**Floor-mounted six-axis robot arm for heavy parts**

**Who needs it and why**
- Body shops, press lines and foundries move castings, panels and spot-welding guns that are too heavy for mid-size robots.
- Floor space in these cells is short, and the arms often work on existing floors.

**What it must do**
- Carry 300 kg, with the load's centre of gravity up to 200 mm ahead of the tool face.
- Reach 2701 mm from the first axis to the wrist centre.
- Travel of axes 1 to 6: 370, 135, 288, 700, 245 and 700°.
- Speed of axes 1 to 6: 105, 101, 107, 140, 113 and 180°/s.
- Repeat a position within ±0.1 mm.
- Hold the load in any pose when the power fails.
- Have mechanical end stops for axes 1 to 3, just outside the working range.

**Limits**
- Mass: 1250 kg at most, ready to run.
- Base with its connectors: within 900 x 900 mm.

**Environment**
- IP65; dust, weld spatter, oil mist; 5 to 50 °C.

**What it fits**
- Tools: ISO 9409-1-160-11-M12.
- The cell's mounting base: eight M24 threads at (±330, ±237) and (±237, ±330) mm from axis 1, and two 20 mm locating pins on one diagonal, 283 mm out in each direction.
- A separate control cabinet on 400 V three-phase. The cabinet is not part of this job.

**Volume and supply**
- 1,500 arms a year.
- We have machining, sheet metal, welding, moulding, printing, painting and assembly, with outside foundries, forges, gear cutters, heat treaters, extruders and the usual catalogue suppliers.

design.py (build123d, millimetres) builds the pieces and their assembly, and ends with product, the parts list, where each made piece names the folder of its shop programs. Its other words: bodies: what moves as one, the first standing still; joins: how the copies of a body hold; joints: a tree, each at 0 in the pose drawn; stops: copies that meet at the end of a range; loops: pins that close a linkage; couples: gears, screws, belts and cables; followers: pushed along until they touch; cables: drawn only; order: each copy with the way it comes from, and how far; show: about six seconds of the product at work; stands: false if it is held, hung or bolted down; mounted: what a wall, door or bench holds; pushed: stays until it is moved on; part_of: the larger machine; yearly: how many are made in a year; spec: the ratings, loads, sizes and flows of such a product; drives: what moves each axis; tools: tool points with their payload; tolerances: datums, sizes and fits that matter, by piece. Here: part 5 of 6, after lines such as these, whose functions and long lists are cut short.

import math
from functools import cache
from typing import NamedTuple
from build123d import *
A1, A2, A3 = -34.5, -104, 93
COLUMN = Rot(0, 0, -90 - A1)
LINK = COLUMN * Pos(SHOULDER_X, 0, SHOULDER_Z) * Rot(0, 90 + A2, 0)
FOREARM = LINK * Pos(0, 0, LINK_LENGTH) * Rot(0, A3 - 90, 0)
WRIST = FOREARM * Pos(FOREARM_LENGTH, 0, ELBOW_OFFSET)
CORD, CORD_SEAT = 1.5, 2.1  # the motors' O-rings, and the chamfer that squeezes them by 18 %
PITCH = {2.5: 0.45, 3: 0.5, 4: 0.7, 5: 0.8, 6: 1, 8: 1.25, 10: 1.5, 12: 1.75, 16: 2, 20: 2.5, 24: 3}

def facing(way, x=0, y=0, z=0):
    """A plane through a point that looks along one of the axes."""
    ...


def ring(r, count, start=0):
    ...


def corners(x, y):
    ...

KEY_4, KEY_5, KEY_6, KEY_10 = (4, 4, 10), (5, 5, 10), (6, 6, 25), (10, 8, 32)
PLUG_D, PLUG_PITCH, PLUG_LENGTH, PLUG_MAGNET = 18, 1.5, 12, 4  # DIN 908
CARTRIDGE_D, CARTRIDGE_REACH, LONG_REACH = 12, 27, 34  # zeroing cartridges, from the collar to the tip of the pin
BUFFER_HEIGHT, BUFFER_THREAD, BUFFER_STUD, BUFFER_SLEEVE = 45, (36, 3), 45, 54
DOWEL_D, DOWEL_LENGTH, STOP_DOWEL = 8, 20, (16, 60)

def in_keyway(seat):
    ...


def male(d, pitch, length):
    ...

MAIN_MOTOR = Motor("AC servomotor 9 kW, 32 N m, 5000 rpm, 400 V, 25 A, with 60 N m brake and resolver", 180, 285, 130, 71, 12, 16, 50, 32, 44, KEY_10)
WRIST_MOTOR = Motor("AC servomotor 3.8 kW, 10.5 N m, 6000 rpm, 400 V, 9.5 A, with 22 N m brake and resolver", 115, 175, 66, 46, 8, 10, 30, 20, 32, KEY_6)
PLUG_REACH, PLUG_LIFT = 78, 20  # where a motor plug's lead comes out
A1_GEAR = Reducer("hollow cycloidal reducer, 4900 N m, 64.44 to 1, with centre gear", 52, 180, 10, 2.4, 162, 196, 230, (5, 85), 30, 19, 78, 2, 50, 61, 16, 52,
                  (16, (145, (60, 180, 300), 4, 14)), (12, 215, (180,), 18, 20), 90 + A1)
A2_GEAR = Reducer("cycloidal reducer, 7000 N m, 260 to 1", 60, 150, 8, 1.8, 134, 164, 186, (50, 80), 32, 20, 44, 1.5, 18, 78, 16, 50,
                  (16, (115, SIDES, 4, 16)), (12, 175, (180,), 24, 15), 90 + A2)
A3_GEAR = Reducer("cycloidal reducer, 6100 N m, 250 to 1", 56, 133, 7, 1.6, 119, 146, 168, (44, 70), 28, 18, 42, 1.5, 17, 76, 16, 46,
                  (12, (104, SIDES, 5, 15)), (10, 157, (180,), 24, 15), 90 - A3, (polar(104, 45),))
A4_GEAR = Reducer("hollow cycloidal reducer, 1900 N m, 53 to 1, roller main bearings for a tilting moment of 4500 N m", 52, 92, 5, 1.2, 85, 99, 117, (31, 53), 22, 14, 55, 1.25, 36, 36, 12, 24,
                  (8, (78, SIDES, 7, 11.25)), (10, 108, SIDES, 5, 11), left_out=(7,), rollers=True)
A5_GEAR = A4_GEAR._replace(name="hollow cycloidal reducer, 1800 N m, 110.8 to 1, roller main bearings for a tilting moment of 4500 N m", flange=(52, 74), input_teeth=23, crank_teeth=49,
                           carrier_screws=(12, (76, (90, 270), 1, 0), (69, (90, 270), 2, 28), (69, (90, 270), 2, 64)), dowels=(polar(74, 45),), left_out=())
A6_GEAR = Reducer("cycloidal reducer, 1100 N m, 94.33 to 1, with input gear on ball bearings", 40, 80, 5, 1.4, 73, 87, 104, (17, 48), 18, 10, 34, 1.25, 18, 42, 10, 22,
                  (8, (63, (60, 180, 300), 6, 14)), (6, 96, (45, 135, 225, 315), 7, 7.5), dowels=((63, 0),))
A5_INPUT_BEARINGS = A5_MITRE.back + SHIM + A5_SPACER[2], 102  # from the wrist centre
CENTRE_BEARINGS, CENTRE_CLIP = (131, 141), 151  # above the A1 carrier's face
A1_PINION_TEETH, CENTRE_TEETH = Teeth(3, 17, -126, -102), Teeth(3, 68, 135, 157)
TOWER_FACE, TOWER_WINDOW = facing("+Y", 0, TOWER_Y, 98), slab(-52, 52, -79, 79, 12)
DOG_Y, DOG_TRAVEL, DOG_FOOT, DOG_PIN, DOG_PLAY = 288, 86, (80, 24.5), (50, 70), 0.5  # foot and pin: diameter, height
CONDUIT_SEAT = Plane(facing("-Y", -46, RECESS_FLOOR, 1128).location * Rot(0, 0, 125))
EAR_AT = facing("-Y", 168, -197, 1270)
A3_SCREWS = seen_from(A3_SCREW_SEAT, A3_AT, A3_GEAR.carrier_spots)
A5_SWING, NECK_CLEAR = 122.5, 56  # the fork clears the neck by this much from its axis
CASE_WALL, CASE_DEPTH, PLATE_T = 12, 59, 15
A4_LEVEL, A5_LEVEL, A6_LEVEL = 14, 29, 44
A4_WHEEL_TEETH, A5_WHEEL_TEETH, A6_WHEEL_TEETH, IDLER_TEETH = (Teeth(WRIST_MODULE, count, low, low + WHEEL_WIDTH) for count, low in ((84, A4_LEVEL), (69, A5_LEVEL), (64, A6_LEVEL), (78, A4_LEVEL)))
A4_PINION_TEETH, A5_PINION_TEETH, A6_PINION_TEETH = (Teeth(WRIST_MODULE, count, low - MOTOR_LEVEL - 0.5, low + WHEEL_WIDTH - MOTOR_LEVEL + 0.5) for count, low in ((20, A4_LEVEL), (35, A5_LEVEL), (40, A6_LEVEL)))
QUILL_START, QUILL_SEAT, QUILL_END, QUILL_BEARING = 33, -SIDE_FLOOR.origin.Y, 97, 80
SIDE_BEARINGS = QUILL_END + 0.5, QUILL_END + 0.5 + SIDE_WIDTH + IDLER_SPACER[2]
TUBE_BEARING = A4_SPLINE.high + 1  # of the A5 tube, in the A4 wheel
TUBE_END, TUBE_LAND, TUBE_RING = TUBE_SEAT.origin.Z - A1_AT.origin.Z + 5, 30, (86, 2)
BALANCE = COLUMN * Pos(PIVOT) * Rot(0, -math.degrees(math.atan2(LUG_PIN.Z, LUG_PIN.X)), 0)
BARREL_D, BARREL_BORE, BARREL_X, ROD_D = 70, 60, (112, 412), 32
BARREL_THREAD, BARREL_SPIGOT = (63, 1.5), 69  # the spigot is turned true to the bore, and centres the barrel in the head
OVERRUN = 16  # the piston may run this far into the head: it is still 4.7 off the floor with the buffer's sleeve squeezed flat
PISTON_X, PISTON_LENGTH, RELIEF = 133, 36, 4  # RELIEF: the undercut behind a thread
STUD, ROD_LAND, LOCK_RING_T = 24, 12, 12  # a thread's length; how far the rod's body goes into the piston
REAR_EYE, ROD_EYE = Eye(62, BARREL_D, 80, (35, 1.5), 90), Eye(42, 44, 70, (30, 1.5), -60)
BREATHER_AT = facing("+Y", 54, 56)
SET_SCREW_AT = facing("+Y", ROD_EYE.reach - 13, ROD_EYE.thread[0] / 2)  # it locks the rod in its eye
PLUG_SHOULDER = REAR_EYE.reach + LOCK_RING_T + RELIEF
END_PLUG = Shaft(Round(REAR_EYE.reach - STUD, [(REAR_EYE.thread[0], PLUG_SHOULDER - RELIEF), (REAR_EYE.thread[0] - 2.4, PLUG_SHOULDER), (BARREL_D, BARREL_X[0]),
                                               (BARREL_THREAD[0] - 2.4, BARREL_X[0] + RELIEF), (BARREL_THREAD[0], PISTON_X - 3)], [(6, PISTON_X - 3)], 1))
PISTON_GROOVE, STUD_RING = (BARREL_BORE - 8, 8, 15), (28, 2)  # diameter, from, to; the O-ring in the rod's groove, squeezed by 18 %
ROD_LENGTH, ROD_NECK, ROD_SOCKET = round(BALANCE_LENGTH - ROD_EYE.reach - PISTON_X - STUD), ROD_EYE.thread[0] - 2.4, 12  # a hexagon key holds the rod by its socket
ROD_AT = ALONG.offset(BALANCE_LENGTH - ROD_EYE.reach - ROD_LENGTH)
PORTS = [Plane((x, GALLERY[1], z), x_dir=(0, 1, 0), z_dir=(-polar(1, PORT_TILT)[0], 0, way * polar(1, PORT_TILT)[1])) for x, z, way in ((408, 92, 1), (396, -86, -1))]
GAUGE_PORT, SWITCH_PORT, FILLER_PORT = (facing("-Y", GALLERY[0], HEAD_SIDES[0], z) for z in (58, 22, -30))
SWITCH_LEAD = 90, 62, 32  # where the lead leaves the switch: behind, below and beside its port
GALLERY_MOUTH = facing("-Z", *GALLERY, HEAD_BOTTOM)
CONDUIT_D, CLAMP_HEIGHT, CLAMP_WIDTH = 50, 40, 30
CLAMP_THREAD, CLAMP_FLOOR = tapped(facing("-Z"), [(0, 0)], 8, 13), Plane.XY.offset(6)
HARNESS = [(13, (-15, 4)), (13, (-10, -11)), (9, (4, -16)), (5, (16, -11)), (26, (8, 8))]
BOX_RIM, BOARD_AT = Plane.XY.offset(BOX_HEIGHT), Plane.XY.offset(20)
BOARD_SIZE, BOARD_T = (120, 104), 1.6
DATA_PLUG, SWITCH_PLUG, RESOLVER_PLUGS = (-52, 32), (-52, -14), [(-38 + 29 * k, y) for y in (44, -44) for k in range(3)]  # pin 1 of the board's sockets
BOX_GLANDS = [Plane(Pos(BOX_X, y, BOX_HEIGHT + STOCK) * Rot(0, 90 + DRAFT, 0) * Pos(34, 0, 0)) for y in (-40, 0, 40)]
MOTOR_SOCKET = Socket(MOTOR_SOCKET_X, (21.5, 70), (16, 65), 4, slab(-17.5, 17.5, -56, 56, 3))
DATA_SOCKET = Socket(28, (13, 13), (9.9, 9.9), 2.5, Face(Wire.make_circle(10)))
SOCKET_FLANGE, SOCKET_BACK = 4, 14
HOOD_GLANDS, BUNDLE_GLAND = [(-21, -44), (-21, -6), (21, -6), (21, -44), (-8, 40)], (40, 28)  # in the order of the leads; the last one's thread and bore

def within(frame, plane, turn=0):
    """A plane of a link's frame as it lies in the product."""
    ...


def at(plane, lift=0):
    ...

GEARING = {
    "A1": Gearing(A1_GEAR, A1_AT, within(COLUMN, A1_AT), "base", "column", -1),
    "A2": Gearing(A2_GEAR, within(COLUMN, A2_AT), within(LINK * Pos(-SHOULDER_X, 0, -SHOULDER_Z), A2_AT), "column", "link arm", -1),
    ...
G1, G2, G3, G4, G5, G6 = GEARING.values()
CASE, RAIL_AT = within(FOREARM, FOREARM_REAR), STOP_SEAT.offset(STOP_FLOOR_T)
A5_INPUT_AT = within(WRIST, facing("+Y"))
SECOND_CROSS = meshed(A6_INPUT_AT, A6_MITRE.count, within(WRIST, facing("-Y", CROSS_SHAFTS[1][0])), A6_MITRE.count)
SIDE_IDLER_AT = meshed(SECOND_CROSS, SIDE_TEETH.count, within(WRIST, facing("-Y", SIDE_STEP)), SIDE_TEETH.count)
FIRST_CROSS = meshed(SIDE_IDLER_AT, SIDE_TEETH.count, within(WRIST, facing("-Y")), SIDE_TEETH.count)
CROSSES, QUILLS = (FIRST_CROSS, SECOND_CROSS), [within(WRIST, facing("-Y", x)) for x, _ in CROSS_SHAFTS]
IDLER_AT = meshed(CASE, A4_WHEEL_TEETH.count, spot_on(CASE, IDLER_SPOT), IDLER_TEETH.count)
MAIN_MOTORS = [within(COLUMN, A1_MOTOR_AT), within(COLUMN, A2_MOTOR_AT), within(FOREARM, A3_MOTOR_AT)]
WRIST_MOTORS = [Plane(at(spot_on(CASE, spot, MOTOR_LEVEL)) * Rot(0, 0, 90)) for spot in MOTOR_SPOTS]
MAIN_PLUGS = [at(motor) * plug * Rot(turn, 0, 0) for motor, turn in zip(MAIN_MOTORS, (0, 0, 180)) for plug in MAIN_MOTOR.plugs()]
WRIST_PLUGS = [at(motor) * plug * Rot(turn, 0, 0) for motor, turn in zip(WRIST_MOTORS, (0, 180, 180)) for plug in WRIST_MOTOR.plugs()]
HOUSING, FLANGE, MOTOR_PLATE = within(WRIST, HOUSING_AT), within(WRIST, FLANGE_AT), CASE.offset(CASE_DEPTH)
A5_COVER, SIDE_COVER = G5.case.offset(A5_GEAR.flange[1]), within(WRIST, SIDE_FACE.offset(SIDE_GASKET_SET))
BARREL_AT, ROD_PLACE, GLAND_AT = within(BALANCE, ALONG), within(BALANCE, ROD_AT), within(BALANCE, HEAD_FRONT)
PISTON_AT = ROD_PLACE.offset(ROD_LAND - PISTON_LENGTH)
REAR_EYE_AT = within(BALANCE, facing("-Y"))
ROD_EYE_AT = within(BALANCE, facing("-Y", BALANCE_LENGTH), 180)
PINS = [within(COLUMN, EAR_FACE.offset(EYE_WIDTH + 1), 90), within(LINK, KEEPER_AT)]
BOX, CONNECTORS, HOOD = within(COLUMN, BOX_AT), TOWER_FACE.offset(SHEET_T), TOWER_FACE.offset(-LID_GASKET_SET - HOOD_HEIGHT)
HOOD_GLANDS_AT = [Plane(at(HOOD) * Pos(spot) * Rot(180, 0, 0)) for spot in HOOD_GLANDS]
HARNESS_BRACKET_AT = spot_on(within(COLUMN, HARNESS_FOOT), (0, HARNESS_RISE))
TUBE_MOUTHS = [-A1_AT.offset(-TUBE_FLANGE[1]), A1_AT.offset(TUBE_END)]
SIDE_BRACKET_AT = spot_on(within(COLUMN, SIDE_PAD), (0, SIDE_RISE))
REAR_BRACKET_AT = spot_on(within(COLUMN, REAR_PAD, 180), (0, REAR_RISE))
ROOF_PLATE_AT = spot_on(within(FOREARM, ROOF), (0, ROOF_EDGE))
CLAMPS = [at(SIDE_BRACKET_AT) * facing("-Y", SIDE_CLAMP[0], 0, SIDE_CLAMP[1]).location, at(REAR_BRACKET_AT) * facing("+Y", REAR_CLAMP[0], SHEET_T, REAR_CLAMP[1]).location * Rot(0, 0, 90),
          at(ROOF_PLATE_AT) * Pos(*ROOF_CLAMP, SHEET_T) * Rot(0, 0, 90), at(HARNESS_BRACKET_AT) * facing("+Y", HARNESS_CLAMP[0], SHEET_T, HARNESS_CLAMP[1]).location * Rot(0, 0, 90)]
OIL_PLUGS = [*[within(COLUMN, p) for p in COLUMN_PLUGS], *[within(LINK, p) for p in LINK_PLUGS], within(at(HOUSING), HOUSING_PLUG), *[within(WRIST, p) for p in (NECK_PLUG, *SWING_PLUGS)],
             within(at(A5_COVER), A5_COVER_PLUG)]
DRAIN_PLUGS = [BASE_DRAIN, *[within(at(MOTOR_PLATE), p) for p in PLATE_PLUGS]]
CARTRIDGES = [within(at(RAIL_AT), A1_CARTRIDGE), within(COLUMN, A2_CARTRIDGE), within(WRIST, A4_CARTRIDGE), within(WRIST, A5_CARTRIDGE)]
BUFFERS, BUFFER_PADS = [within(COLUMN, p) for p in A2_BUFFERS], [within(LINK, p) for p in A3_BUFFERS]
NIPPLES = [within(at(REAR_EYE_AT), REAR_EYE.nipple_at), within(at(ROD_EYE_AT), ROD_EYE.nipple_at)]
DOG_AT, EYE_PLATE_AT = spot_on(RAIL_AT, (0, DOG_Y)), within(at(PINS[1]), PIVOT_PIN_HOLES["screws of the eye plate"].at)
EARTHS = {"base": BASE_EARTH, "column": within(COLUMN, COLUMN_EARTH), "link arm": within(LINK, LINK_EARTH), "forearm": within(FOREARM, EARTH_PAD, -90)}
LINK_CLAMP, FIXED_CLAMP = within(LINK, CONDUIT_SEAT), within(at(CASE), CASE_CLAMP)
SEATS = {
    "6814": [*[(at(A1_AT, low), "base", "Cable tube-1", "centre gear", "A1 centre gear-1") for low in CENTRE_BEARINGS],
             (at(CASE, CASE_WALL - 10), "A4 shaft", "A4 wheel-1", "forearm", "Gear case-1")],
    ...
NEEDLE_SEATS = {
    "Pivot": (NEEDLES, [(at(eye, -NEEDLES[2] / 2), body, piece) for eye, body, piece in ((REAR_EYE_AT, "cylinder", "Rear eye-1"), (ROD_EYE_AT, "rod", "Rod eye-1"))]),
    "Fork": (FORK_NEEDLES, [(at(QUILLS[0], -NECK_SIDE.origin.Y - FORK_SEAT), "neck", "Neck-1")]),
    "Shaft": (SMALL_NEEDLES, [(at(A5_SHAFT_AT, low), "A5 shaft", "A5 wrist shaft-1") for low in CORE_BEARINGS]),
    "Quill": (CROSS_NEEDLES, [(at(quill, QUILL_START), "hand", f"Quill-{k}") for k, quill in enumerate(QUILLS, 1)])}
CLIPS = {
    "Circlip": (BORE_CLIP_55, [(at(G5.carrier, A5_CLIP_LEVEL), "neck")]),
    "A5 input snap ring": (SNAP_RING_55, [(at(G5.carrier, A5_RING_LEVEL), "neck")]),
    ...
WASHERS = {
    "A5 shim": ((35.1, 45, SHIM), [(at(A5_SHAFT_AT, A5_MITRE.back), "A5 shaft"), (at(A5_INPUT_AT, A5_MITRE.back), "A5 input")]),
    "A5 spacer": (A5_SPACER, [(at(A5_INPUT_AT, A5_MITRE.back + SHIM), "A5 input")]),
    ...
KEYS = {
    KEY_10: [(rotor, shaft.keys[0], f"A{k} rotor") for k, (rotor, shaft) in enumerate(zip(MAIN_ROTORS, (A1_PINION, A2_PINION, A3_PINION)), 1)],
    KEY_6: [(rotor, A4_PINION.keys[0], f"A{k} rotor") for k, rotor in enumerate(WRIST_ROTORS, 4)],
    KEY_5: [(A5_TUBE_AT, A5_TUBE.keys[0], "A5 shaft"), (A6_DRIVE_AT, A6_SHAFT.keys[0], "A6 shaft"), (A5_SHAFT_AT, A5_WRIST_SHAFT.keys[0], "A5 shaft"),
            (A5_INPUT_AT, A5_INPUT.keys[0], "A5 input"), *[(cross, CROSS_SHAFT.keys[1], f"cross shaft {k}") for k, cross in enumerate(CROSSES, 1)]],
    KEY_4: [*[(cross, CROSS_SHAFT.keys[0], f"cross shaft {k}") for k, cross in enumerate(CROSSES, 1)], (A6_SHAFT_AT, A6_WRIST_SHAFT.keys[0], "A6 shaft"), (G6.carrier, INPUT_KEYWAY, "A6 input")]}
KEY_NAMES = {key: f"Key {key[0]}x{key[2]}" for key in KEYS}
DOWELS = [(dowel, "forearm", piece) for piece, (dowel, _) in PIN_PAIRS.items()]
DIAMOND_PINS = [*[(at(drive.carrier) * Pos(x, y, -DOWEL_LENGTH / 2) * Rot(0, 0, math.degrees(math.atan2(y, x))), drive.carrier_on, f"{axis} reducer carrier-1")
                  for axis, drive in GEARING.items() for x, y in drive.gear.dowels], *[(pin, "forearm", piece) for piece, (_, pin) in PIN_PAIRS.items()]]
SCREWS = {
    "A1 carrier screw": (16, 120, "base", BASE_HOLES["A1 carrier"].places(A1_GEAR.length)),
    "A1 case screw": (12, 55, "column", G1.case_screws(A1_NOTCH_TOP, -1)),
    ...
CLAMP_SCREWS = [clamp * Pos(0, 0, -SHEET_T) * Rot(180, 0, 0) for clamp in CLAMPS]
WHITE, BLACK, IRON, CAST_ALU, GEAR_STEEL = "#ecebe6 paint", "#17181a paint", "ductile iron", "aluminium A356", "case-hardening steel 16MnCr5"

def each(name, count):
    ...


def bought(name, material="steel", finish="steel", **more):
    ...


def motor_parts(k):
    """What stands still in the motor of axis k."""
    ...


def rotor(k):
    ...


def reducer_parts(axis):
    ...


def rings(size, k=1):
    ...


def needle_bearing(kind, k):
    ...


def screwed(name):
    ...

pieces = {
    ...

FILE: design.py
    **{name: bought(clip.name, "spring steel", "blackened steel", flexible=True) for name, (clip, _) in CLIPS.items()},
    "A5 shim": bought("shim ring DIN 988 35 x 45 x 1, picked for the backlash"), "A6 shim": bought("shim ring DIN 988 12 x 18 x 1, picked for the backlash"),
    "Idler spacer": bought("support washer DIN 988 17 x 24 x 1.5"), "A5 spacer": bought("support washer DIN 988 35 x 45 x 2.5"),
    "Thrust cage": bought("axial needle cage AXK1528"), "Thrust race": bought("axial bearing washer AS1528"), "Thrust washer": bought("plain thrust washer 15 x 24 x 1.5", "phosphor bronze", "bronze"),
    **{name: bought("parallel key DIN 6885 A {} x {} x {}".format(*key)) for key, name in KEY_NAMES.items()},
    **{name: bought(f"radial shaft seal {size}, FKM", "rubber FKM", "#4a3228 rubber") for name, size in
       (("Cable tube seal", "68 x 90 x 10"), ("Drive tube seal", "65 x 80 x 8"), ("A5 tube seal", "40 x 52 x 5"), ("A6 shaft seal", "22 x 30 x 4"), ("Wrist seal", "50 x 65 x 7"),
        ("Fork seal", "50 x 62 x 5"), ("Sun seal", "32 x 42 x 4"), ("Core seal", "15 x 21 x 3"))},
    "Main motor O-ring": {"bought": f"ORING {MAIN_MOTOR.pilot}x{CORD}"}, "Wrist motor O-ring": {"bought": f"ORING {WRIST_MOTOR.pilot}x{CORD}"},
    "Stud O-ring": {"bought": "ORING {}x{}".format(*STUD_RING)}, "Cable tube O-ring": {"bought": "ORING {}x{}".format(*TUBE_RING)},
    "Support washer": bought("hardened washer EN 14399-5 13 x 24 x 3"),
    "Rod seal": bought("hydraulic rod seal 32 x 40 x 6, polyurethane u-cup, 400 bar", "TPU", "blue rubber"),
    "Piston seal": bought("hydraulic piston seal 60 x 52 x 6, polyurethane u-cup, 400 bar", "TPU", "blue rubber"),
    "Bellows": bought("rod bellows 32 x 100 with clamping band", "rubber NBR", "black rubber"),
    **{f"{side} accumulator": bought(f"diaphragm accumulator {litres} litre, 350 bar, nitrogen, M18 x 1.5", finish=BLACK, threads=male(18, 1.5, 13)) for side, litres in (("Upper", 0.95), ("Lower", 0.75))},
    "Pressure gauge": bought("pressure gauge 63, 0 to 400 bar, on a swivel elbow M12 x 1.5", "stainless steel", "stainless steel", grams=330, threads=male(12, 1.5, 9)),
    "Pressure switch": bought("pressure switch for 400 bar, opening below 70 bar, 24 V, on a swivel elbow M12 x 1.5", "stainless steel", "stainless steel", grams=260, threads=male(12, 1.5, 9)),
    "Filling coupling": bought("hydraulic test coupling M12 x 1.5 with cap", finish="#d9b45a plastic", threads=male(12, 1.5, 9)),
    "Breather": bought("breather filter M10 x 1", "brass", "#d8903f plastic", threads=male(10, 1, 9)),
    "Gallery plug": bought("screw plug M16 x 1.5 with seal, a reverse-buckling bursting disc for 350 bar +-5 % and a deflector cap", finish="blackened steel", threads=male(16, 1.5, 8)),
    **{name: bought("magnetic screw plug DIN 908 M18 x 1.5", finish=finish, threads=male(PLUG_D, PLUG_PITCH, PLUG_LENGTH)) for name, finish in (("Oil plug", WHITE), ("Drain plug", BLACK))},
    "Plug seal": bought("flat sealing ring DIN 7603 18 x 22 x 1.5", "copper", "copper"),
    "Grease nipple": bought("grease nipple DIN 71412 A M6", finish="zinc steel", threads=male(6, PITCH[6], 5)),
    "Set screw": {"bought": "ISO4026 M6x6"},
    **{name: bought(f"gauge cartridge M12 x {reach - 3} with sprung pin and cap", finish=WHITE, threads=male(CARTRIDGE_D, PITCH[CARTRIDGE_D], reach - 3))
       for name, reach in (("Zeroing cartridge", CARTRIDGE_REACH), ("Long cartridge", LONG_REACH))},
    "Stop buffer": bought("stop bolt M36 x 3, grade 10.9, with a polyurethane sleeve 54 x 45", finish="black rubber", grams=800, threads=male(*BUFFER_THREAD, BUFFER_STUD)),
    "Buffer pad": bought("block buffer 60 x 42 x 25, polyurethane 90 Shore A on a steel plate", finish="#e6e1d3 rubber", grams=140),
    "Dog buffer": bought("block buffer 80 x 40 x 24.5, cellular polyurethane", "TPU", "#d8c58a rubber", grams=50),
    "Stop dowel": {"bought": "ISO2338 {}x{}".format(*STOP_DOWEL)},
    "Neck cap": bought("sealing cap 65 x 8, steel with NBR skin", finish=WHITE),
    "Hole plug": bought("ribbed press-in hole plug 25", "PA6", "white plastic"),
    "Dowel": {"bought": "ISO2338 8x20"},
    "Diamond pin": bought("diamond locating pin 8 x 20, hardened, with a press-fit shank"),
    "Conduit clamp": bought("split conduit holder for 50 mm, with rubber liner and steel insert M8", "PA6", "black plastic", threads=CLAMP_THREAD.threads()),
    "Cable guide": bought("split conduit holder for 50 mm, with sliding liner and steel insert M8", "PA6", "black plastic", threads=CLAMP_THREAD.threads()),
    "Harness clamp": bought("split conduit holder for 50 mm, with a slit rubber insert for five cables and steel insert M8", "PA6", "black plastic", threads=CLAMP_THREAD.threads()),
    "Tube bush": bought("ribbed push-in cable bush for a 62 bore, with a rounded mouth", "PA6", "black plastic"),
    "Link clamp": bought("split conduit holder for 50 mm, with rubber liner and steel bush for M8", "PA6", "black plastic"),
    "Clamp screw": {"bought": "ISO4762 M8x16"},
    "Earth screw": {"bought": "ISO4762 M6x10"},
    "Cable gland": bought("cable gland M25 x 1.5 with sealing insert, IP68", "PA6", "black plastic", threads=male(25, 1.5, 8)),
    "Bundle gland": bought("cable gland M40 x 1.5 with a sealing insert for four cables, IP68", "PA6", "black plastic", threads=male(BUNDLE_GLAND[0], 1.5, 8)),
    "Motor socket": bought("heavy-duty bulkhead connector size 24 B, IP65, with flange seal and six modules: 9 contacts of 40 A and 12 of 16 A for the motors, 690 V, and 12 of 10 A for the brakes",
                           "aluminium", "grey paint"),
    "Data socket": bought("keyed M23 flange socket, 17 contacts, IP67, with flange seal", "zinc", "nickel"),
    "Earth terminal": bought("ring terminal M6, 10 mm2", "copper", "tin"),
    "Anchor washer": {"bought": "ISO7089 M24"},
    "Anchor bolt": {"bought": "ISO4017 M24x25", "hosted": True},
    **{name: {"bought": f"ISO4762 M{size}x{length}"} for name, (size, length, _, _) in SCREWS.items()}}
for name in ("A1 case screw", "A2 case screw", "A3 case screw", "Wrist screw", "A4 carrier screw", "A5 carrier screw", "A5 case screw", "A6 case screw"):
    pieces[name]["finish"] = WHITE  # painted with the arm
for name in ("End plate screw", "Keeper screw", "Conduit bracket screw", "Anchor bolt", "Anchor washer"):
    pieces[name]["finish"] = "zinc steel"
pieces["Flange screw"]["finish"] = "blackened steel"
for axis, drive in GEARING.items():
    pieces.update({f"{axis} reducer {part}": bought(drive.gear.name) for part in ("bearing", "disc", "crank")})
    pieces[f"{axis} reducer case"] = bought(drive.gear.name, finish=WHITE)
    pieces[f"{axis} reducer seal"] = bought(drive.gear.name, "rubber FKM", "black rubber")
    pieces[f"{axis} reducer carrier"] = bought(drive.gear.name, threads=[] if axis == "A1" else drive.gear.carrier_taps.threads())
for name, d, pitch, low, high in (("End plug", *REAR_EYE.thread, END_PLUG.blank.start, PLUG_SHOULDER - RELIEF), ("End plug", *BARREL_THREAD, BARREL_X[0] + RELIEF, END_PLUG.blank.end),
                                  ("Lock ring", *REAR_EYE.thread, 0, LOCK_RING_T), ("Barrel", *BARREL_THREAD, BARREL_X[0], PISTON_X + 1), ("Piston", *ROD_EYE.thread, 0, PISTON_LENGTH - ROD_LAND),
                                  ("Piston rod", *ROD_EYE.thread, -STUD, -RELIEF), ("Piston rod", *ROD_EYE.thread, ROD_LENGTH + RELIEF, ROD_LENGTH + STUD)):
    pieces[name].setdefault("threads", []).append({"male": name in ("End plug", "Piston rod"), "d": d, "pitch": pitch, "from": [0, 0, low], "to": [0, 0, high]})
for name, eye in (("Rear eye", REAR_EYE), ("Rod eye", ROD_EYE)):
    pieces[name]["threads"] = eye.cuts()[2]["thread"].threads()

bodies = {
    "base": ["Base-1", "Cable tube-1", "Cable tube O-ring-1", "Stop floor-1", "Stop rail-1", "Zeroing cartridge-1", "Drain plug-1", "Connector plate-1", "Motor socket-1", "Data socket-1",
             "Connector box-1", "Connector gasket-1", *each("Cable gland", 7)[3:], "Bundle gland-1", *each("Tube bush", 2), *each("Dog buffer", 2), *each("Stop dowel", 2),
             *each("Anchor washer", 8), *each("Anchor bolt", 8)],
    "dog": ["Stop dog-1"],
    "column": ["Column-1", "Cable tube seal-1", *motor_parts(1), *motor_parts(2), "Pivot pin-1", "End plate-1", "Side bracket-1", "Rear bracket-1", "Supply bracket-1", "Fork bracket-1",
               "Resolver box-1", "Box lid-1", "Resolver board-1", *each("Cable gland", 3), *each("Conduit clamp", 2), *each("Clamp screw", 2), *each("Oil plug", 2), "Zeroing cartridge-2",
               *each("Stop buffer", 2), "Lid gasket-1", *each("Main motor O-ring", 2), "Harness bracket-1", "Harness clamp-1", "Clamp screw-4"],
    "link arm": ["Link arm-1", "Pivot pin-2", "Keeper-1", "Eye plate-1", *each("Oil plug", 6)[2:], "Long cartridge-1", *each("Buffer pad", 2), "Link clamp-1"],
    "forearm": ["Forearm-1", "Wrist housing-1", "Steady plate-1", "Gear case-1", "Motor plate-1", "Idler pin-1", *[name for k in (3, 4, 5, 6) for name in motor_parts(k)], "Drive tube seal-1",
                "Wrist seal-1", "Roof plate-1", "Cable guide-1", "Clamp screw-3", "Link clamp-2", "Oil plug-7", "Drain plug-2", "Drain plug-3", *each("Hole plug", len(A3_SCREWS)),
                *each("Support washer", len(A3_SCREWS)), "Main motor O-ring-3", *each("Wrist motor O-ring", 3)],
    "neck": ["Neck-1", "Neck cap-1", "Fork seal-1", "Oil plug-8", "Zeroing cartridge-3"],
    "hand": ["Swing housing-1", "A5 cover-1", "Side cover-1", "Side gasket-1", "Side pin-1", *each("Quill", 2), *each("Oil plug", 11)[8:], "Zeroing cartridge-4"],
    "flange": ["Tool flange-1", *each("A6 input bearing", 2)],
    "cylinder": ["Rear eye-1", "End plug-1", "Lock ring-1", "Barrel-1", "Cylinder head-1", "Gland-1", "Rod seal-1", "Bellows-1", "Upper accumulator-1", "Lower accumulator-1", "Pressure gauge-1",
                 "Pressure switch-1", "Filling coupling-1", "Breather-1", "Gallery plug-1", "Grease nipple-1"],
    "rod": ["Piston rod-1", "Piston-1", "Piston seal-1", "Stud O-ring-1", "Rod eye-1", "Set screw-1", "Grease nipple-2"],
    **{f"A{k} rotor": [rotor(k), f"A{k} pinion-1"] for k in range(1, 7)},
    "centre gear": ["A1 centre gear-1"],
    "idler": ["Idler-1"],
    "A4 shaft": ["A4 drive tube-1", "A4 wheel-1", "A4 sun gear-1", "Sun seal-1", "A5 tube seal-1"],
    "A5 shaft": ["A5 drive tube-1", "A5 wheel-1", "A5 wrist shaft-1", "A5 mitre gear-1", "A5 steady ring-1", "Core seal-1", "A6 shaft seal-1"],
    "A6 shaft": ["A6 drive shaft-1", "A6 wheel-1", "A6 wrist shaft-1", "Inner mitre gear-1", "A6 steady ring-1"],
    "A5 input": ["A5 input shaft-1", "A5 mitre gear-2"],
    "cross shaft 1": ["Cross shaft-1", "Side gear-1", "Inner mitre gear-2"],
    "side idler": ["Side idler-1"],
    "cross shaft 2": ["Cross shaft-2", "Side gear-2", "Outer mitre gear-1"],
    "A6 input": ["A6 input gear-1", "Outer mitre gear-2"]}
# Outer rings, caps, plugs and dowels are drawn at nominal size: their interference lies in their tolerance class
joins = [["Barrel-1", "Cylinder head-1", "weld"], *[[name, "Stop rail-1", "glue"] for name in each("Dog buffer", 2)], *[[a, b, "press"] for a, b in (
    *[(f"A{k} pinion-1", rotor(k)) for k in range(1, 7)], ("A4 wheel-1", "A4 drive tube-1"), ("A5 wheel-1", "A5 drive tube-1"), ("A6 wheel-1", "A6 drive shaft-1"),
    ("A5 mitre gear-1", "A5 wrist shaft-1"), ("A5 mitre gear-2", "A5 input shaft-1"), ("Inner mitre gear-1", "A6 wrist shaft-1"), ("Inner mitre gear-2", "Cross shaft-1"),
    ("Outer mitre gear-1", "Cross shaft-2"), ("Outer mitre gear-2", "A6 input gear-1"), ("Side gear-1", "Cross shaft-1"), ("Side gear-2", "Cross shaft-2"),
    ("Idler pin-1", "Gear case-1"), ("Side pin-1", "Swing housing-1"), ("Pivot pin-1", "Column-1"), ("Neck cap-1", "Neck-1"), ("Cable tube-1", "Base-1"), ("Cable tube seal-1", "Column-1"),
    ("Drive tube seal-1", "Forearm-1"), ("Steady plate-1", "Forearm-1"), ("A5 steady ring-1", "A5 drive tube-1"), ("A6 steady ring-1", "A6 drive shaft-1"),
    ("Wrist seal-1", "Wrist housing-1"), ("Fork seal-1", "Neck-1"), ("Quill-1", "Swing housing-1"), ("Bellows-1", "Gland-1"), ("Core seal-1", "A5 wrist shaft-1"), ("Sun seal-1", "A4 sun gear-1"),
    ("A5 tube seal-1", "A4 wheel-1"), ("A6 shaft seal-1", "A5 drive tube-1"), *[(name, "Cable tube-1") for name in each("Tube bush", 2)], *[(name, "Base-1") for name in each("Stop dowel", 2)],
    *[(name, "Forearm-1") for name in each("Hole plug", len(A3_SCREWS))])]]
PLUGS = each("Oil plug", len(OIL_PLUGS)) + each("Drain plug", len(DRAIN_PLUGS))
for k, plug in enumerate(PLUGS, 1):
    next(members for members in bodies.values() if plug in members).append(f"Plug seal-{k}")
for name, seats in (("Dowel", DOWELS), ("Diamond pin", DIAMOND_PINS)):
    for k, (_, body, piece) in enumerate(seats, 1):
        bodies[body].append(f"{name}-{k}")
        joins.append([f"{name}-{k}", piece, "press"])
for kind, (_, seats) in NEEDLE_SEATS.items():
    for k, (_, body, piece) in enumerate(seats, 1):
        bodies[body] += needle_bearing(kind, k)
        joins.append([f"{kind} bearing cup-{k}", piece, "press"])
for name, (_, seats) in (CLIPS | WASHERS).items():
    for k, (_, body) in enumerate(seats, 1):
        bodies[body].append(f"{name}-{k}")
for name, (_, _, body, _) in SCREWS.items():
    bodies[body] += screwed(name)
for k, body in enumerate(EARTHS, 1):
    bodies[body] += [f"Earth terminal-{k}", f"Earth screw-{k}"]
for key, seats in KEYS.items():
    for name, (_, _, body) in zip(each(KEY_NAMES[key], len(seats)), seats):
        bodies[body].append(name)

for size, seats in SEATS.items():
    for k, (_, *holders) in enumerate(seats, 1):
        for name, body, piece in zip(rings(size, k), holders[::2], holders[1::2]):
            bodies[body].append(name)
            joins.append([name, piece, "press"])


def hinge(name, on, place, moves=None, way=1, **more):
    return {"name": name, "type": "hinge", "on": on, "moves": moves or name, "at": list(place.position), "axis": list(Plane(place).z_dir * way), **more}


def couple(follows, drive, ratio, *between, **more):
    return {"follows": follows, "drive": drive, "ratio": ratio, "between": list(between), **more}


AXES = {"A1": ("base", "column", -185, 185, A1), "A2": ("column", "link arm", -140, -5, A2), "A3": ("link arm", "forearm", -120, 168, A3),
        "A4": ("forearm", "neck", -350, 350, 0), "A5": ("neck", "hand", -A5_SWING, A5_SWING, 0), "A6": ("hand", "flange", -350, 350, 0)}
# The controller keeps these ranges. Just beyond them A1 to A3 meet their buffers, and A5 a cast stop.
# The buffers take a drive's peak torque and a run into them at jog speed; after a crash at full speed they are renewed, and the axis is checked.
joints, couples = [], []
for axis, (on, moves, low, high, pose) in AXES.items():
    drive, g = GEARING[axis], GEARING[axis].gear
    joints.append(hinge(axis, on, at(drive.carrier, g.length / 2), moves, drive.sense * (1 if drive.case_on == moves else -1), range=[low - pose, high - pose]))
    bodies[drive.case_on] += [f"{axis} reducer case-1", f"{axis} reducer seal-1"]
    bodies[drive.carrier_on] += [f"{axis} reducer carrier-1", *each(f"{axis} reducer bearing", 2)]
    for k, place in enumerate(drive.cranks(), 1):
        bodies[f"{axis} crank {k}"] = [f"{axis} reducer crank-{k}"]
        joints.append(hinge(f"{axis} crank {k}", drive.carrier_on, place * Pos(0, 0, g.length - g.plate / 2)))
    mesh = ("disc", "case") if drive.case_on == moves else ("crank", "carrier")
    couples.append(couple(f"{axis} crank 1", axis, drive.sense * g.pins, *[f"{axis} reducer {part}-1" for part in mesh], unit=True))
    couples += [couple(f"{axis} crank {k}", f"{axis} crank 1", 1, f"{axis} reducer crank-{k}", f"{axis} reducer disc-1", unit=True) for k in (2, 3)]
    for k, way in ((1, 1), (2, -1)):
        bodies[f"{axis} disc {k}"] = [f"{axis} reducer disc-{k}"]
        joints.append(hinge(f"{axis} disc {k}", f"{axis} crank 1", drive.cranks()[0] * Pos(0, way * g.throw, (g.length - way * g.disc) / 2)))
        couples.append(couple(f"{axis} disc {k}", f"{axis} crank 1", -1, f"{axis} reducer disc-{k}", f"{axis} reducer crank-1", unit=True))
STROKE = BARREL_X[1] + OVERRUN - ROD_AT.origin.X - ROD_LAND
joints += [
    hinge("centre gear", "column", at(G1.case, CENTRE_BEARINGS[1])),
    {"name": "dog", "type": "slide", "on": "base", "moves": "dog", "at": list(DOG_AT.origin), "axis": [1, 0, 0], "range": [-DOG_TRAVEL, DOG_TRAVEL]},
    *[hinge(f"A{k} rotor", "column" if k < 3 else "forearm", at(motor, 10)) for k, motor in enumerate(MAIN_MOTORS + WRIST_MOTORS, 1)],
    hinge("idler", "forearm", at(IDLER_AT, A4_LEVEL + 7)),
    hinge("A4 shaft", "forearm", at(CASE, CASE_WALL - 5)), hinge("A5 shaft", "forearm", at(CASE, TUBE_BEARING + 3)), hinge("A6 shaft", "forearm", at(MOTOR_PLATE, 2)),
    hinge("A5 input", "neck", at(A5_INPUT_AT, A5_INPUT_BEARINGS[0] + 6)),
    hinge("cross shaft 1", "hand", at(FIRST_CROSS, QUILL_BEARING + 6)), hinge("side idler", "hand", at(SIDE_IDLER_AT, SIDE_BEARINGS[1])), hinge("cross shaft 2", "hand", at(SECOND_CROSS, QUILL_BEARING + 6)),
    hinge("A6 input", "hand", at(G6.carrier, A6_GEAR.plate / 2)),
    hinge("cylinder", "column", at(REAR_EYE_AT), range=[-11, 17]),
    {"name": "rod", "type": "slide", "on": "cylinder", "moves": "rod", "at": list(GLAND_AT.origin), "axis": list(GLAND_AT.z_dir), "range": [-3, STROKE]}]
# Turning A4 also turns the trains of A5 and A6, and turning A5 that of A6: their motors turn with it, so that the mitre gears roll.
couples += [
    couple("centre gear", "A1", A1_GEAR.ratio + 1, "A1 centre gear-1", "A1 reducer crank-1", unit=True),
    couple("A1 rotor", "centre gear", CENTRE_TEETH.ratio(A1_PINION_TEETH), "A1 pinion-1", "A1 centre gear-1"),
    couple("A2 rotor", "A2 crank 1", A2_GEAR.crank_teeth / A2_GEAR.input_teeth, "A2 pinion-1", "A2 reducer crank-1"),
    couple("A3 rotor", "A3 crank 1", A3_GEAR.crank_teeth / A3_GEAR.input_teeth, "A3 pinion-1", "A3 reducer crank-1"),
    couple("A4 shaft", "A4", A4_GEAR.ratio + 1, "A4 sun gear-1", "A4 reducer crank-1", unit=True),
    couple("idler", "A4 shaft", A4_WHEEL_TEETH.ratio(IDLER_TEETH), "Idler-1", "A4 wheel-1"),
    couple("A4 rotor", "idler", IDLER_TEETH.ratio(A4_PINION_TEETH), "A4 pinion-1", "Idler-1"),
    couple("A5 input", "A5 crank 1", -A5_GEAR.crank_teeth / A5_GEAR.input_teeth, "A5 input shaft-1", "A5 reducer crank-1"),
    couple("A5 shaft", "A5 input", -1, "A5 mitre gear-1", "A5 mitre gear-2"),
    couple("A5 rotor", "A5 shaft", A5_WHEEL_TEETH.ratio(A5_PINION_TEETH), "A5 pinion-1", "A5 wheel-1"),
    couple("A6 input", "A6", A6_GEAR.ratio + 1, "A6 input gear-1", "A6 reducer crank-1", unit=True),
    couple("cross shaft 2", "A6 input", 1, "Outer mitre gear-1", "Outer mitre gear-2"),
    couple("side idler", "cross shaft 2", -1, "Side idler-1", "Side gear-2"),
    couple("cross shaft 1", "side idler", -1, "Side gear-1", "Side idler-1"),
    couple("A6 shaft", "cross shaft 1", -1, "Inner mitre gear-1", "Inner mitre gear-2"),
    couple("A6 rotor", "A6 shaft", A6_WHEEL_TEETH.ratio(A6_PINION_TEETH), "A6 pinion-1", "A6 wheel-1")]


def put(names, plane, travel, way=1):
    """The copies go in along a plane's normal, from that side of it."""
    return {"put": [names] if isinstance(names, str) else names, "from": list(plane.z_dir * way), "travel": travel}


def first(*names):
    return {"put": list(names)}


def group(name, *steps):
    return {"group": name, "steps": list(steps)}


def drive_in(name, part=slice(None)):
    _, length, _, places = SCREWS[name]
    return put(screwed(name)[part], Plane(places[part][0]), length + 2)


def drive_in_from_beside(name, axis, travel=None):
    """Each screw of a ring comes in from the side, square to the ring's axis, and then along its hole."""
    _, length, _, places = SCREWS[name]
    return [{"put": [copy], "path": [list(Plane(place).z_dir * (travel or length + 2)), list((place.position - axis.origin).project_to_plane(Plane((0, 0, 0), z_dir=axis.z_dir)).normalized() * 60)]}
            for copy, place in zip(screwed(name), places)]


def key_in(key, k):
    shaft, seat, _ = KEYS[key][k - 1]
    return put(f"{KEY_NAMES[key]}-{k}", Plane(at(shaft) * in_keyway(seat)), 10)


def key_in_case(k):
    """The key comes down beside its shaft, once the seal is on, and goes in from the side."""
    step = key_in(KEY_5, k)
    return {"put": step["put"], "path": [list(Vector(step["from"]) * 6), list(CASE.z_dir * 45)]}


def motor_in(k):
    """The pinion is pushed into the motor on the bench, with retaining compound, and the motor goes in with it."""
    motor, key, n = (MAIN_MOTORS[k - 1], KEY_10, k) if k < 4 else (WRIST_MOTORS[k - 4], KEY_6, k - 3)
    return [group(f"A{k} keyed pinion", first(f"A{k} pinion-1"), key_in(key, n)),
            group(f"A{k} motor", first(*motor_parts(k), rotor(k)), put(f"{'Main' if k < 4 else 'Wrist'} motor O-ring-{n}", motor, 8, -1), put(f"@A{k} keyed pinion", motor, 50, -1)),
            put(f"@A{k} motor", motor, 280 if k < 4 else 70), drive_in(f"A{k} motor screw") if k < 4 else drive_in("Wrist motor screw", slice(4 * n - 4, 4 * n))]


def quill_in(k, mitre):
    plane = QUILLS[k - 1]
    return [group(f"cross shaft {k}", first(f"Quill-{k}"), put(needle_bearing("Quill", k), plane, 20, -1), put(rings("6203", k), plane, 20), put(f"Quill circlip-{k}", plane, 8),
                  put(f"Cross shaft-{k}", plane, 85, -1), key_in(KEY_5, 4 + k), put(f"A6 shim-{k}", plane, 18, -1), key_in(KEY_4, k), put(mitre, plane, 20, -1)),
            put(f"@cross shaft {k}", plane, 110), drive_in("Quill screw", slice(4 * k - 4, 4 * k)), put(f"Side gear-{k}", plane, 30)]


def fittings(name, planes, *numbers, travel=22):
    return [put(f"{name}-{k}", planes[k - 1], travel) for k in numbers]


def plugs_in(name, *numbers):
    """Each oil plug goes in on its sealing ring."""
    places = [PLUGS.index(f"{name}-{k}") for k in numbers]
    return [put(copy, (OIL_PLUGS + DRAIN_PLUGS)[n], 22) for n in places for copy in (f"Plug seal-{n + 1}", PLUGS[n])]


def clamp_on(k, name):
    return [put(name, Plane(CLAMPS[k - 1]), 5), put(f"Clamp screw-{k}", Plane(CLAMP_SCREWS[k - 1]), 18)]


def earth_on(k):
    return [put(f"Earth {part}-{k}", list(EARTHS.values())[k - 1], 14) for part in ("terminal", "screw")]


def port(name, plane):
    return put(name, within(BALANCE, plane), 16)


UP, AHEAD = Plane.XY, within(WRIST, facing("+X"))
NOTCHED, SUNK = drive_in_from_beside("A1 case screw", UP), drive_in_from_beside("A1 case screw", UP, 101)
A1_CASE_STEPS = [SUNK[0], *NOTCHED[1:-1], SUNK[-1]]
OVER_THE_RAIL = [[0, 0, 72], [0, 300, 0]]
UNDER_THE_LUG = [[0, 0, -125], list(PINS[1].z_dir * 300)]
order = [
    first("Base-1"), put(each("Anchor washer", 8), UP, 10), put(each("Anchor bolt", 8), UP, 30), *plugs_in("Drain plug", 1),
    group("cable tube", first("Cable tube-1"), put("Cable tube O-ring-1", UP, 10, -1), put("Tube bush-1", UP, 28, -1)), put("@cable tube", UP, 30),
    put(reducer_parts("A1") + ["A1 centre gear-1"], UP, 270), drive_in("A1 carrier screw"), put(rings("6814", 1), UP, 130), put(rings("6814", 2), UP, 120),
    put("Cable tube snap ring-1", UP, 110), put("Centre gear snap ring-1", UP, 110), put("Column-1", UP, 190), *A1_CASE_STEPS, put("Cable tube seal-1", UP, 240),
    put("Tube bush-2", UP, 240), *motor_in(1), group("harness clamp", first("Harness bracket-1"), *clamp_on(4, "Harness clamp-1")),
    {"put": ["@harness clamp"], "path": [[0, 0, 70], list(HARNESS_BRACKET_AT.x_dir * -40), list(HARNESS_BRACKET_AT.y_dir * 8), [0, 0, 230]]}, drive_in("Harness bracket screw"),
    group("trailing stop", first("Stop rail-1"), put(each("Dog buffer", 2), UP, 30, -1), put("Stop dog-1", UP, 75, -1), put("Stop floor-1", UP, 10, -1), drive_in("Stop floor screw")),
    put("@trailing stop", TOWER_FACE, 260), put(each("Stop dowel", 2), UP, 72), {"put": screwed("Stop screw")[:2], "path": OVER_THE_RAIL}, put(screwed("Stop screw")[2:], UP, 72),
    *plugs_in("Oil plug", 1, 2), *fittings("Zeroing cartridge", CARTRIDGES, 1, 2, travel=28), *fittings("Stop buffer", BUFFERS, 1, 2, travel=BUFFER_STUD + 2), *earth_on(1), *earth_on(2),
    group("resolver box", first("Resolver box-1"), put(each("Cable gland", 3), within(at(BOX), BOX_GLANDS[0]), 10)), put("@resolver box", UP, 10), drive_in("Box screw"),
    put("Resolver board-1", UP, 70), drive_in("Board screw"), put("Lid gasket-1", UP, 10), put("Box lid-1", UP, 10), drive_in("Lid screw"), put(["Supply bracket-1", "Fork bracket-1"], UP, 10), drive_in("Post screw"),
    group("A3 reducer", first(*reducer_parts("A3")), put("Diamond pin-1", G3.carrier, 14, -1)),
    group("link arm", first("Link arm-1"), put(reducer_parts("A2"), G2.case, 60, -1), drive_in("A2 case screw"), put("@A3 reducer", G3.case, 60, -1), drive_in("A3 case screw"),
          *plugs_in("Oil plug", 3, 4, 5, 6), put("Long cartridge-1", within(LINK, EAR_AT), 55), *fittings("Buffer pad", BUFFER_PADS, 1, 2),
          *[put(screwed("Buffer screw")[2 * k:2 * k + 2], pad, 40) for k, pad in enumerate(BUFFER_PADS)]),
    put("@link arm", G2.carrier, 300), drive_in("A2 carrier screw"), *motor_in(2),
    group("rod", first("Piston rod-1"), put("Stud O-ring-1", PISTON_AT, 34, -1)),
    group("piston", first("Piston-1"), put("Piston seal-1", PISTON_AT, 20, -1), put("@rod", PISTON_AT, 40)),
    group("counterbalance", first("Cylinder head-1"), put("Barrel-1", BARREL_AT, 20, -1), put("Rod seal-1", BARREL_AT, 25), put("Gland-1", BARREL_AT, 20), drive_in("Gland screw"),
          put("@piston", BARREL_AT, 470, -1), put("Bellows-1", BARREL_AT, 110), put("Rod eye-1", BARREL_AT, 30), put("Set screw-1", within(at(ROD_EYE_AT), SET_SCREW_AT), 10),
          put("End plug-1", BARREL_AT, 25, -1), put("Lock ring-1", BARREL_AT, 40, -1), put("Rear eye-1", BARREL_AT, 30, -1), *fittings("Grease nipple", NIPPLES, 1, 2, travel=8),
          *[put(needle_bearing("Pivot", k), REAR_EYE_AT, 48) for k in (1, 2)], port("Upper accumulator-1", PORTS[0]), port("Lower accumulator-1", PORTS[1]),
          port("Pressure gauge-1", GAUGE_PORT), port("Pressure switch-1", SWITCH_PORT), port("Filling coupling-1", FILLER_PORT), port("Gallery plug-1", GALLERY_MOUTH),
          put("Breather-1", within(at(REAR_EYE_AT), BREATHER_AT), 12)),
    {"put": ["@counterbalance"], "turn": {"at": list(ROD_EYE_AT.origin), "axis": list(ROD_EYE_AT.z_dir), "angle": -15}, "path": [list(BARREL_AT.z_dir * -125), list(REAR_EYE_AT.z_dir * 250)]},
    put("Pivot pin-1", PINS[0], 110), put("End plate-1", PINS[0], 10), drive_in("End plate screw"), put("Pivot pin-2", PINS[1], 130), put("Keeper-1", PINS[1], 30), drive_in("Keeper screw"),
    {"put": ["Eye plate-1"], "path": UNDER_THE_LUG}, {"put": screwed("Eye plate screw"), "path": [list(EYE_PLATE_AT.z_dir * (SCREWS["Eye plate screw"][1] + 2)), *UNDER_THE_LUG]},
    put("Forearm-1", G3.carrier, 60, -1), put(each("Support washer", len(A3_SCREWS)), MAIN_MOTORS[2], 115), drive_in("A3 carrier screw"), put(each("Hole plug", len(A3_SCREWS)), MAIN_MOTORS[2], 70), *motor_in(3),
    put("Drive tube seal-1", CASE, 12), put(["Dowel-1", "Diamond pin-4"], CASE, 12),
    group("gear case", first("Gear case-1"), put("Idler pin-1", CASE, 70), put(["Dowel-2", "Diamond pin-5"], CASE, 14)), put("@gear case", CASE, 15),
    group("A4 drive", first("A4 drive tube-1"), put("A4 wheel-1", CASE, 40), put(rings("6814", 3), CASE, 890, -1)), put("@A4 drive", CASE, 945),
    put("Steady plate-1", CASE, 80, -1), put(rings("6811"), CASE, 76, -1), put("Steady circlip-1", CASE, 66, -1),
    group("idler", first("Idler-1"), put(rings("6004"), CASE, 22), put("Idler circlip-1", CASE, 10)), put("@idler", CASE, 60), put("Idler pin snap ring-1", CASE, 45),
    group("A5 drive", first("A5 drive tube-1"), put("A5 steady ring-1", CASE, 15, -1), put(rings("6808"), CASE, 38), put("A5 tube snap ring-1", CASE, 30)), put("@A5 drive", CASE, 900),
    put("Drive tube snap ring-1", CASE, 48), put("A5 tube seal-1", CASE, 45), key_in_case(1), put("A5 wheel-1", CASE, 40),
    group("A6 drive", first("A6 drive shaft-1"), put("A6 steady ring-1", CASE, 15, -1)), put("@A6 drive", CASE, 860),
    put("A6 shaft seal-1", CASE, 32), key_in_case(2), put("A6 wheel-1", CASE, 25), put(rings("6901"), CASE, 10),
    put("Motor plate-1", CASE, 14), drive_in("Long case screw"), drive_in("Short case screw"), *plugs_in("Drain plug", 2, 3), *motor_in(4), *motor_in(5), *motor_in(6),
    group("A5 wrist shaft", first("A5 wrist shaft-1"), put(needle_bearing("Shaft", 2), AHEAD, 54), put(needle_bearing("Shaft", 1), AHEAD, 16), put(needle_bearing("Shaft", 3), AHEAD, 18, -1),
          put("Core seal-1", AHEAD, 6, -1), put(rings("6907", 1), AHEAD, 35), put("A5 shim-1", AHEAD, 22), key_in(KEY_5, 3), put("A5 mitre gear-1", AHEAD, 22)),
    group("A6 wrist shaft", first("A6 wrist shaft-1"), put("Thrust race-1", AHEAD, 20), put("Thrust cage-1", AHEAD, 18), key_in(KEY_4, 3), put("Inner mitre gear-1", AHEAD, 18)),
    group("A5 input shaft", first("A5 input shaft-1"), put(rings("6907", 4), G5.case, 40), put("A5 circlip-2", G5.case, 30)),
    group("A5 reducer", first(*reducer_parts("A5")), put("Diamond pin-2", G5.case, 14, -1), put("@A5 input shaft", G5.case, 95, -1), put("Circlip-1", G5.case, 38, -1), put(rings("6907", 3), G5.case, 35, -1),
          put("A5 input snap ring-1", G5.case, 25, -1), put("A5 spacer-1", G5.case, 25, -1), put("A5 shim-2", G5.case, 22, -1), key_in(KEY_5, 4),
          put("A5 mitre gear-2", G5.case, 22, -1)),
    group("A6 reducer", first(*reducer_parts("A6"), "A6 input gear-1", *each("A6 input bearing", 2)), put("A6 shim-3", AHEAD, 18, -1), key_in(KEY_4, 4), put("Outer mitre gear-2", AHEAD, 18, -1),
          put("Diamond pin-3", AHEAD, 14)),
    group("A4 reducer", first(*reducer_parts("A4"), "A4 sun gear-1"), put("Sun seal-1", AHEAD, 8, -1)),
    group("wrist housing", first("Wrist housing-1"), put(rings("6810", 1), AHEAD, 60), put("Wrist seal-1", AHEAD, 80, -1), *plugs_in("Oil plug", 7)),
    group("side idler", first("Side idler-1"), put(rings("6903", 1), QUILLS[0], 10, -1), put("Idler spacer-1", QUILLS[0], 12), put(rings("6903", 2), QUILLS[0], 10)),
    group("wrist", first("Neck-1"), put("@A5 wrist shaft", AHEAD, 620), put(rings("6907", 2), AHEAD, 230, -1), put("A5 circlip-1", AHEAD, 220, -1),
          put("@A6 wrist shaft", AHEAD, 660), put("Thrust washer-1", AHEAD, 40, -1), put("A6 circlip-1", AHEAD, 40, -1), put("Neck cap-1", AHEAD, 25),
          put(needle_bearing("Fork", 1), QUILLS[0], 24), put("Fork seal-1", QUILLS[0], 10), put("Swing housing-1", AHEAD, 230), put("@A5 reducer", G5.case, 115), *drive_in_from_beside("A5 carrier screw", G5.case, 30),
          put("A5 cover-1", G5.case, 20), drive_in("A5 case screw"), put("Side pin-1", QUILLS[0], 50), *quill_in(1, "Inner mitre gear-2"), *quill_in(2, "Outer mitre gear-1"),
          put("@side idler", QUILLS[0], 22), put("Side pin circlip-1", QUILLS[0], 6), put("Side gasket-1", SIDE_COVER, 10), put("Side cover-1", SIDE_COVER, 10), drive_in("Side cover screw"), put("@A6 reducer", AHEAD, 50), drive_in("A6 case screw"),
          put("Tool flange-1", AHEAD, 10), drive_in("Flange screw"), put("@A4 reducer", AHEAD, 260, -1), *drive_in_from_beside("A4 carrier screw", AHEAD), put("@wrist housing", AHEAD, 200, -1),
          *plugs_in("Oil plug", 8, 9, 10, 11), *fittings("Zeroing cartridge", CARTRIDGES, 3, 4, travel=28)),
    put("@wrist", AHEAD, 125), *drive_in_from_beside("Wrist screw", AHEAD),
    group("roof plate", first("Roof plate-1"), *clamp_on(3, "Cable guide-1")), put("@roof plate", ROOF_PLATE_AT, 10), drive_in("Roof screw"), put("Link clamp-1", LINK_CLAMP, 130), drive_in("Link clamp screw"),
    put("Link clamp-2", FIXED_CLAMP, 10), {"put": screwed("Case clamp screw"), "path": [list(FIXED_CLAMP.z_dir * (SCREWS["Case clamp screw"][1] + 14)), list(FIXED_CLAMP.x_dir * 250)]},
    *earth_on(3), *earth_on(4),
    put("Side bracket-1", SIDE_BRACKET_AT, 10), put("Rear bracket-1", REAR_BRACKET_AT, 10), drive_in("Conduit bracket screw"), *clamp_on(1, "Conduit clamp-1"), *clamp_on(2, "Conduit clamp-2"),
    group("connector box", first("Connector box-1"), put([*each("Cable gland", 7)[3:], "Bundle gland-1"], TOWER_FACE, 10, -1)),
    group("connectors", first("Connector plate-1"), put(["Motor socket-1", "Data socket-1"], TOWER_FACE, 20), drive_in("Socket screw"), drive_in("Data socket screw"),
          put("Connector gasket-1", TOWER_FACE, 15, -1), put("@connector box", TOWER_FACE, 15, -1), drive_in("Connector box screw")),
    put("@connectors", TOWER_FACE, 125), drive_in("Connector plate screw")]

FRAMES = {"base": Location(), "column": COLUMN, "link arm": LINK, "forearm": FOREARM, "cylinder": BALANCE}


def on(body, plane, point, heading):
    """A point of a cable's way, given in the frame of a piece."""
    return [body, list(plane.from_local_coords(point)), list((plane.from_local_coords(heading) - plane.origin).normalized())]


def via(body, point, heading):
    """A point of a cable's way, given in the frame of its link."""
    return on(body, Plane(FRAMES[body]), point, heading)


def into(body, plug):
    return [body, list((plug * Pos(PLUG_LIFT, -PLUG_REACH, 0)).position), list(Plane(plug).y_dir)]


def backward(*way):
    return [[body, point, [-c for c in heading]] for body, point, heading in way[::-1]]


def from_board(socket, k, spot):
    """From a socket of the resolver board out through gland k; spot places it in the gland."""
    gland = within(at(BOX), BOX_GLANDS[k])
    return [on("column", BOX, (*socket, PLUG_LEVEL), (0, 0, 1)), *[on("column", gland, (*spot, z), (0, 0, 1)) for z in (-10, 28)]]


def from_terminal(body):
    return on(body, EARTHS[body], (21, 0, 3), (1, 0, 0.4))


def cable(d, *through, finish="black rubber"):
    return {"d": d, "finish": finish, "through": list(through)}


def from_base(k, *start):
    """Lead k of the harness: from a spot on a socket's back through its gland, under the deck, and up the cable tube through the harness clamp."""
    gland, (u, v) = HOOD_GLANDS_AT[k], HARNESS[k][1]
    x, y, _ = (CLAMPS[3] * Pos(0, u, CLAMP_HEIGHT + v)).position
    return [on("base", CONNECTORS, (*start, -SOCKET_BACK), (0, 0, -1)), *[on("base", gland, (0, 0, z), (0, 0, 1)) for z in (-8, 42)],
            via("base", (x, y + 100, gland.origin.Z / 2 + 65), (0, -1, 0.2)), via("base", (x, y, TUBE_MOUTHS[0].origin.Z - 6), (0, 0, 1)),
            *[on("column", Plane(CLAMPS[3]), (way * CLAMP_WIDTH / 2, u, CLAMP_HEIGHT + v), (-1, 0, 0)) for way in (1, -1)]]


def over_the_elbow(k):
    """Strand k of the loop from the end of the conduit to the clamp on the gear case; strand 0 lies in the middle."""
    spot = ([(0, 0)] + ring(15.5, 8))[k]
    return [via(body, Plane(point, x_dir=ELBOW_LOOP_SIDE.project_to_plane(Plane((0, 0, 0), z_dir=heading)), z_dir=heading).from_local_coords(spot), heading) for body, point, heading in ELBOW_LOOP]


def to_wrist_motor(d, k, plug, *way):
    """Over the elbow, down behind the motors and into a plug."""
    return cable(d, *over_the_elbow(k), *[via("forearm", *step) for step in way], into("forearm", plug))


CONDUIT_START, ROOF_WAY = (-290, -42, 530), (FOREARM.inverse() * CLAMPS[2] * Pos(0, 0, CLAMP_HEIGHT)).position
SIDE_WAY, REAR_WAY = (tuple((COLUMN.inverse() * clamp * Pos(0, 0, CLAMP_HEIGHT)).position) for clamp in CLAMPS[:2])
HATCH, PLUG_LEVEL = via("column", CONDUIT_START, (0, 0, -1)), BOARD_AT.origin.Z + BOARD_T + 10
CONDUIT_END = "link arm", CONDUIT_SEAT.from_local_coords((CLAMP_WIDTH / 2, 0, CLAMP_HEIGHT)), CONDUIT_SEAT.x_dir
CASE_WAY = (FOREARM.inverse() * at(FIXED_CLAMP, CLAMP_HEIGHT)).position
# The bundle slides in the guide on the roof plate. The bight behind it, on the left of the arm, gives up the 240 that the loop needs at A3 = -120
ELBOW_LOOP_SIDE = Vector(0.75, 0, 0.66)
ELBOW_LOOP = [CONDUIT_END, ("link arm", (-170, -324, 1206), (-0.85, -0.15, 0.5)), ("forearm", (-299, -248, 184), (-0.1, 0.75, 0.65)),
              *[("forearm", ROOF_WAY + (0, y, 0), (0, 1, 0)) for y in (-45, CLAMP_WIDTH / 2 + 2)],
              ("forearm", (-250, 200, 312), (0.35, 1, 0.1)), ("forearm", (-130, 370, 305), (1, 0.3, -0.1)), ("forearm", (10, 290, 275), (0, -1, -0.1)),
              *[("forearm", CASE_WAY + (x, 0, 0), (-1, 0, 0)) for x in (50, -CLAMP_WIDTH / 2 - 2)]]
PE = "#d8c86a plastic"
# The controller stands in a cabinet of its own, and its cables end at the two sockets on the base.
# Motor socket: six inverters, 400 V 3-phase, each with its fuses; A1 to A3 25 A rated, 60 A peak on 4 mm2; A4 to A6 9.5 A rated, 22 A peak on 1.5 mm2;
#   24 V for the six brakes, 1.5 A each, from the safety board, which also takes the stop buttons and cuts the inverters;
#   protective earth, 10 mm2, to a terminal on each of base, column, link arm and arm, and in each motor's cable.
# Data socket: 24 V 0.4 A and a serial link of 10 Mbit/s to the resolver board, which makes its own 12, 5 and 3.3 V, excites the six resolvers, samples them all at once,
#   and reads the motors' temperature sensors and the counterbalance's pressure switch.
# All leads that cross A1 are robot cables for a twist of 360 degrees a metre.
# The cables of A3 to A6 and the earth lead run in the conduit through the link arm. In the conduit they are not drawn,
# and from the base to the conduit the four power cables are drawn as one
cables = [
    cable(13, *from_base(0, -20, -42), via("column", (-35, -20, 685), (0.1, -0.2, 1)), via("column", (44, 12, 763), (0.8, 1, 0)), via("column", (36, 108, 694), (-1, 0.4, -0.8)),
          into("column", MAIN_PLUGS[0])),
    cable(13, *from_base(1, -20, -8), via("column", (35, 40, 760), (0.1, 0.2, 1)), via("column", (70, 190, 790), (0, 1, -0.6)), via("column", (110, 245, 600), (0.7, 0, -0.3)), into("column", MAIN_PLUGS[2])),
    cable(26, *from_base(4, -10, 40), via("column", (-17, -46, 656), (-0.4, -1, 0.5)), via("column", (-111, -111, 648), (-1, 0, -0.3)), via("column", (-234, -84, 630), (-1, 0.7, -0.5)), HATCH),
    cable(9, *from_base(2, DATA_SOCKET.x, 0), via("column", (10, -44, 700), (-0.3, -0.7, 0.8)), via("column", (-120, -104, 735), (-1, 0, 0)), via("column", (-225, -92, 738), (-1, 0.7, 0)),
          *backward(*from_board(DATA_PLUG, 0, (0, 3.5)))),
    cable(6, *from_board(RESOLVER_PLUGS[0], 2, (-3.2, 0)), via("column", (-235, 70, 790), (0.3, 0.5, 1)), via("column", (-100, 104, 870), (1, 0, 0.2)), via("column", (10, 104, 800), (0, 0, -1)), into("column", MAIN_PLUGS[1])),
    cable(6, *from_board(RESOLVER_PLUGS[1], 2, (3.2, 0)), via("column", (-238, 88, 735), (1, 0.5, 0)), via("column", (-185, 96, 735), (1, 0.1, 0)), via("column", (-90, 172, 716), (1, 0.6, -0.2)),
          via("column", (90, 300, 610), (1, 0.2, -0.2)), into("column", MAIN_PLUGS[3])),
    *[cable(6, *from_board(socket, 1, spot), via("column", (-229, y, 690), (0, -0.1, -1)), via("column", (-240, y - 15, 620), (-0.4, -0.3, -1)), HATCH)
      for socket, spot, y in zip(RESOLVER_PLUGS[2:], corners(3.2, 3.2), (12, 5, -2, -9))],
    cable(6, via("cylinder", SWITCH_PORT.from_local_coords((-SWITCH_LEAD[0], -SWITCH_LEAD[1], SWITCH_LEAD[2])), (-1, 0, 0)), via("cylinder", (245, -72, -58), (-1, 0, 0)), via("cylinder", (155, -62, 20), (0, 0.1, 1)),
          via("column", (-250, -170, 720), (0.4, 1, 0.2)), via("column", (-240, -80, 736), (-0.1, 1, 0)), *backward(*from_board(SWITCH_PLUG, 0, (0, -4.5)))),
    cable(CONDUIT_D, HATCH, via("column", (-335, -110, 452), (-0.2, -1, -0.1)), via("column", REAR_WAY, (0, -1, 0)), via("column", (-265, -316, 424), (1, -0.3, -0.05)), via("column", SIDE_WAY, (1, 0, 0)),
          via("column", (180, -315, 388), (1, 0.1, 0.1)), via("link arm", (-24, -258, -60), (0.25, 0, 1)), via("link arm", (0, -275, 200), (0, -0.1, 1)), via("link arm", (0, -285, 820), (0, 0, 1)),
          via("link arm", (4, -268, 1010), (0, 0.05, 1)), on("link arm", LINK_CLAMP, (-CLAMP_WIDTH / 2, 0, CLAMP_HEIGHT), (1, 0, 0)), via(*CONDUIT_END), finish="black plastic"),
    cable(13, *over_the_elbow(0), via("forearm", (-238, 250, 222), (0, 0.7, -0.7)), via("forearm", (-196, 270, 90), (0.3, -0.2, -1)), into("forearm", MAIN_PLUGS[4])),
    cable(6, *over_the_elbow(1), via("forearm", (-222, 268, 232), (0, 0.7, -0.7)), via("forearm", (-190, 295, 90), (0.3, 0, -1)), into("forearm", MAIN_PLUGS[5])),

    to_wrist_motor(11, 4, WRIST_PLUGS[0], ((-305, 250, 255), (0, 1, -0.5)), ((-301, 330, 130), (0, 0, -1))),
    to_wrist_motor(6, 7, WRIST_PLUGS[1], ((-330, 250, 255), (0, 1, -0.5)), ((-332, 325, 130), (0, 0, -1))),
    to_wrist_motor(11, 6, WRIST_PLUGS[2], ((-388, 122, 215), (-0.1, 0, -1)), ((-392, 100, 75), (0, -0.6, -0.8)), ((-312, -112, 38), (0.3, -1, 0)), ((-301, -162, 70), (0, 0, 1))),
    to_wrist_motor(6, 5, WRIST_PLUGS[3], ((-398, 116, 215), (-0.1, 0, -1)), ((-398, 60, 88), (0, -1, -0.4)), ((-342, -114, 62), (0.4, -1, 0)), ((-332, -148, 84), (0, 0, 1))),
    to_wrist_motor(11, 8, WRIST_PLUGS[4], ((-388, 136, 215), (-0.1, 0, -1)), ((-380, 112, 66), (0.1, -1, -0.5)), ((-370, -6, 64), (0, -1, 0.1)), ((-336, -46, 70), (1, 0, 0))),
    to_wrist_motor(6, 3, WRIST_PLUGS[5], ((-398, 130, 215), (-0.1, 0, -1)), ((-392, 92, 92), (0.1, -1, -0.4)), ((-372, -4, 78), (0, -1, 0)), ((-352, -28, 78), (1, 0, 0))),
    # Earth leads
    cable(5, from_terminal("base"), via("base", (MOTOR_SOCKET.x, 416, 186), (0, 0, -1)), via("base", (MOTOR_SOCKET.x, 410, 156), (0, 0, -1)), finish=PE),
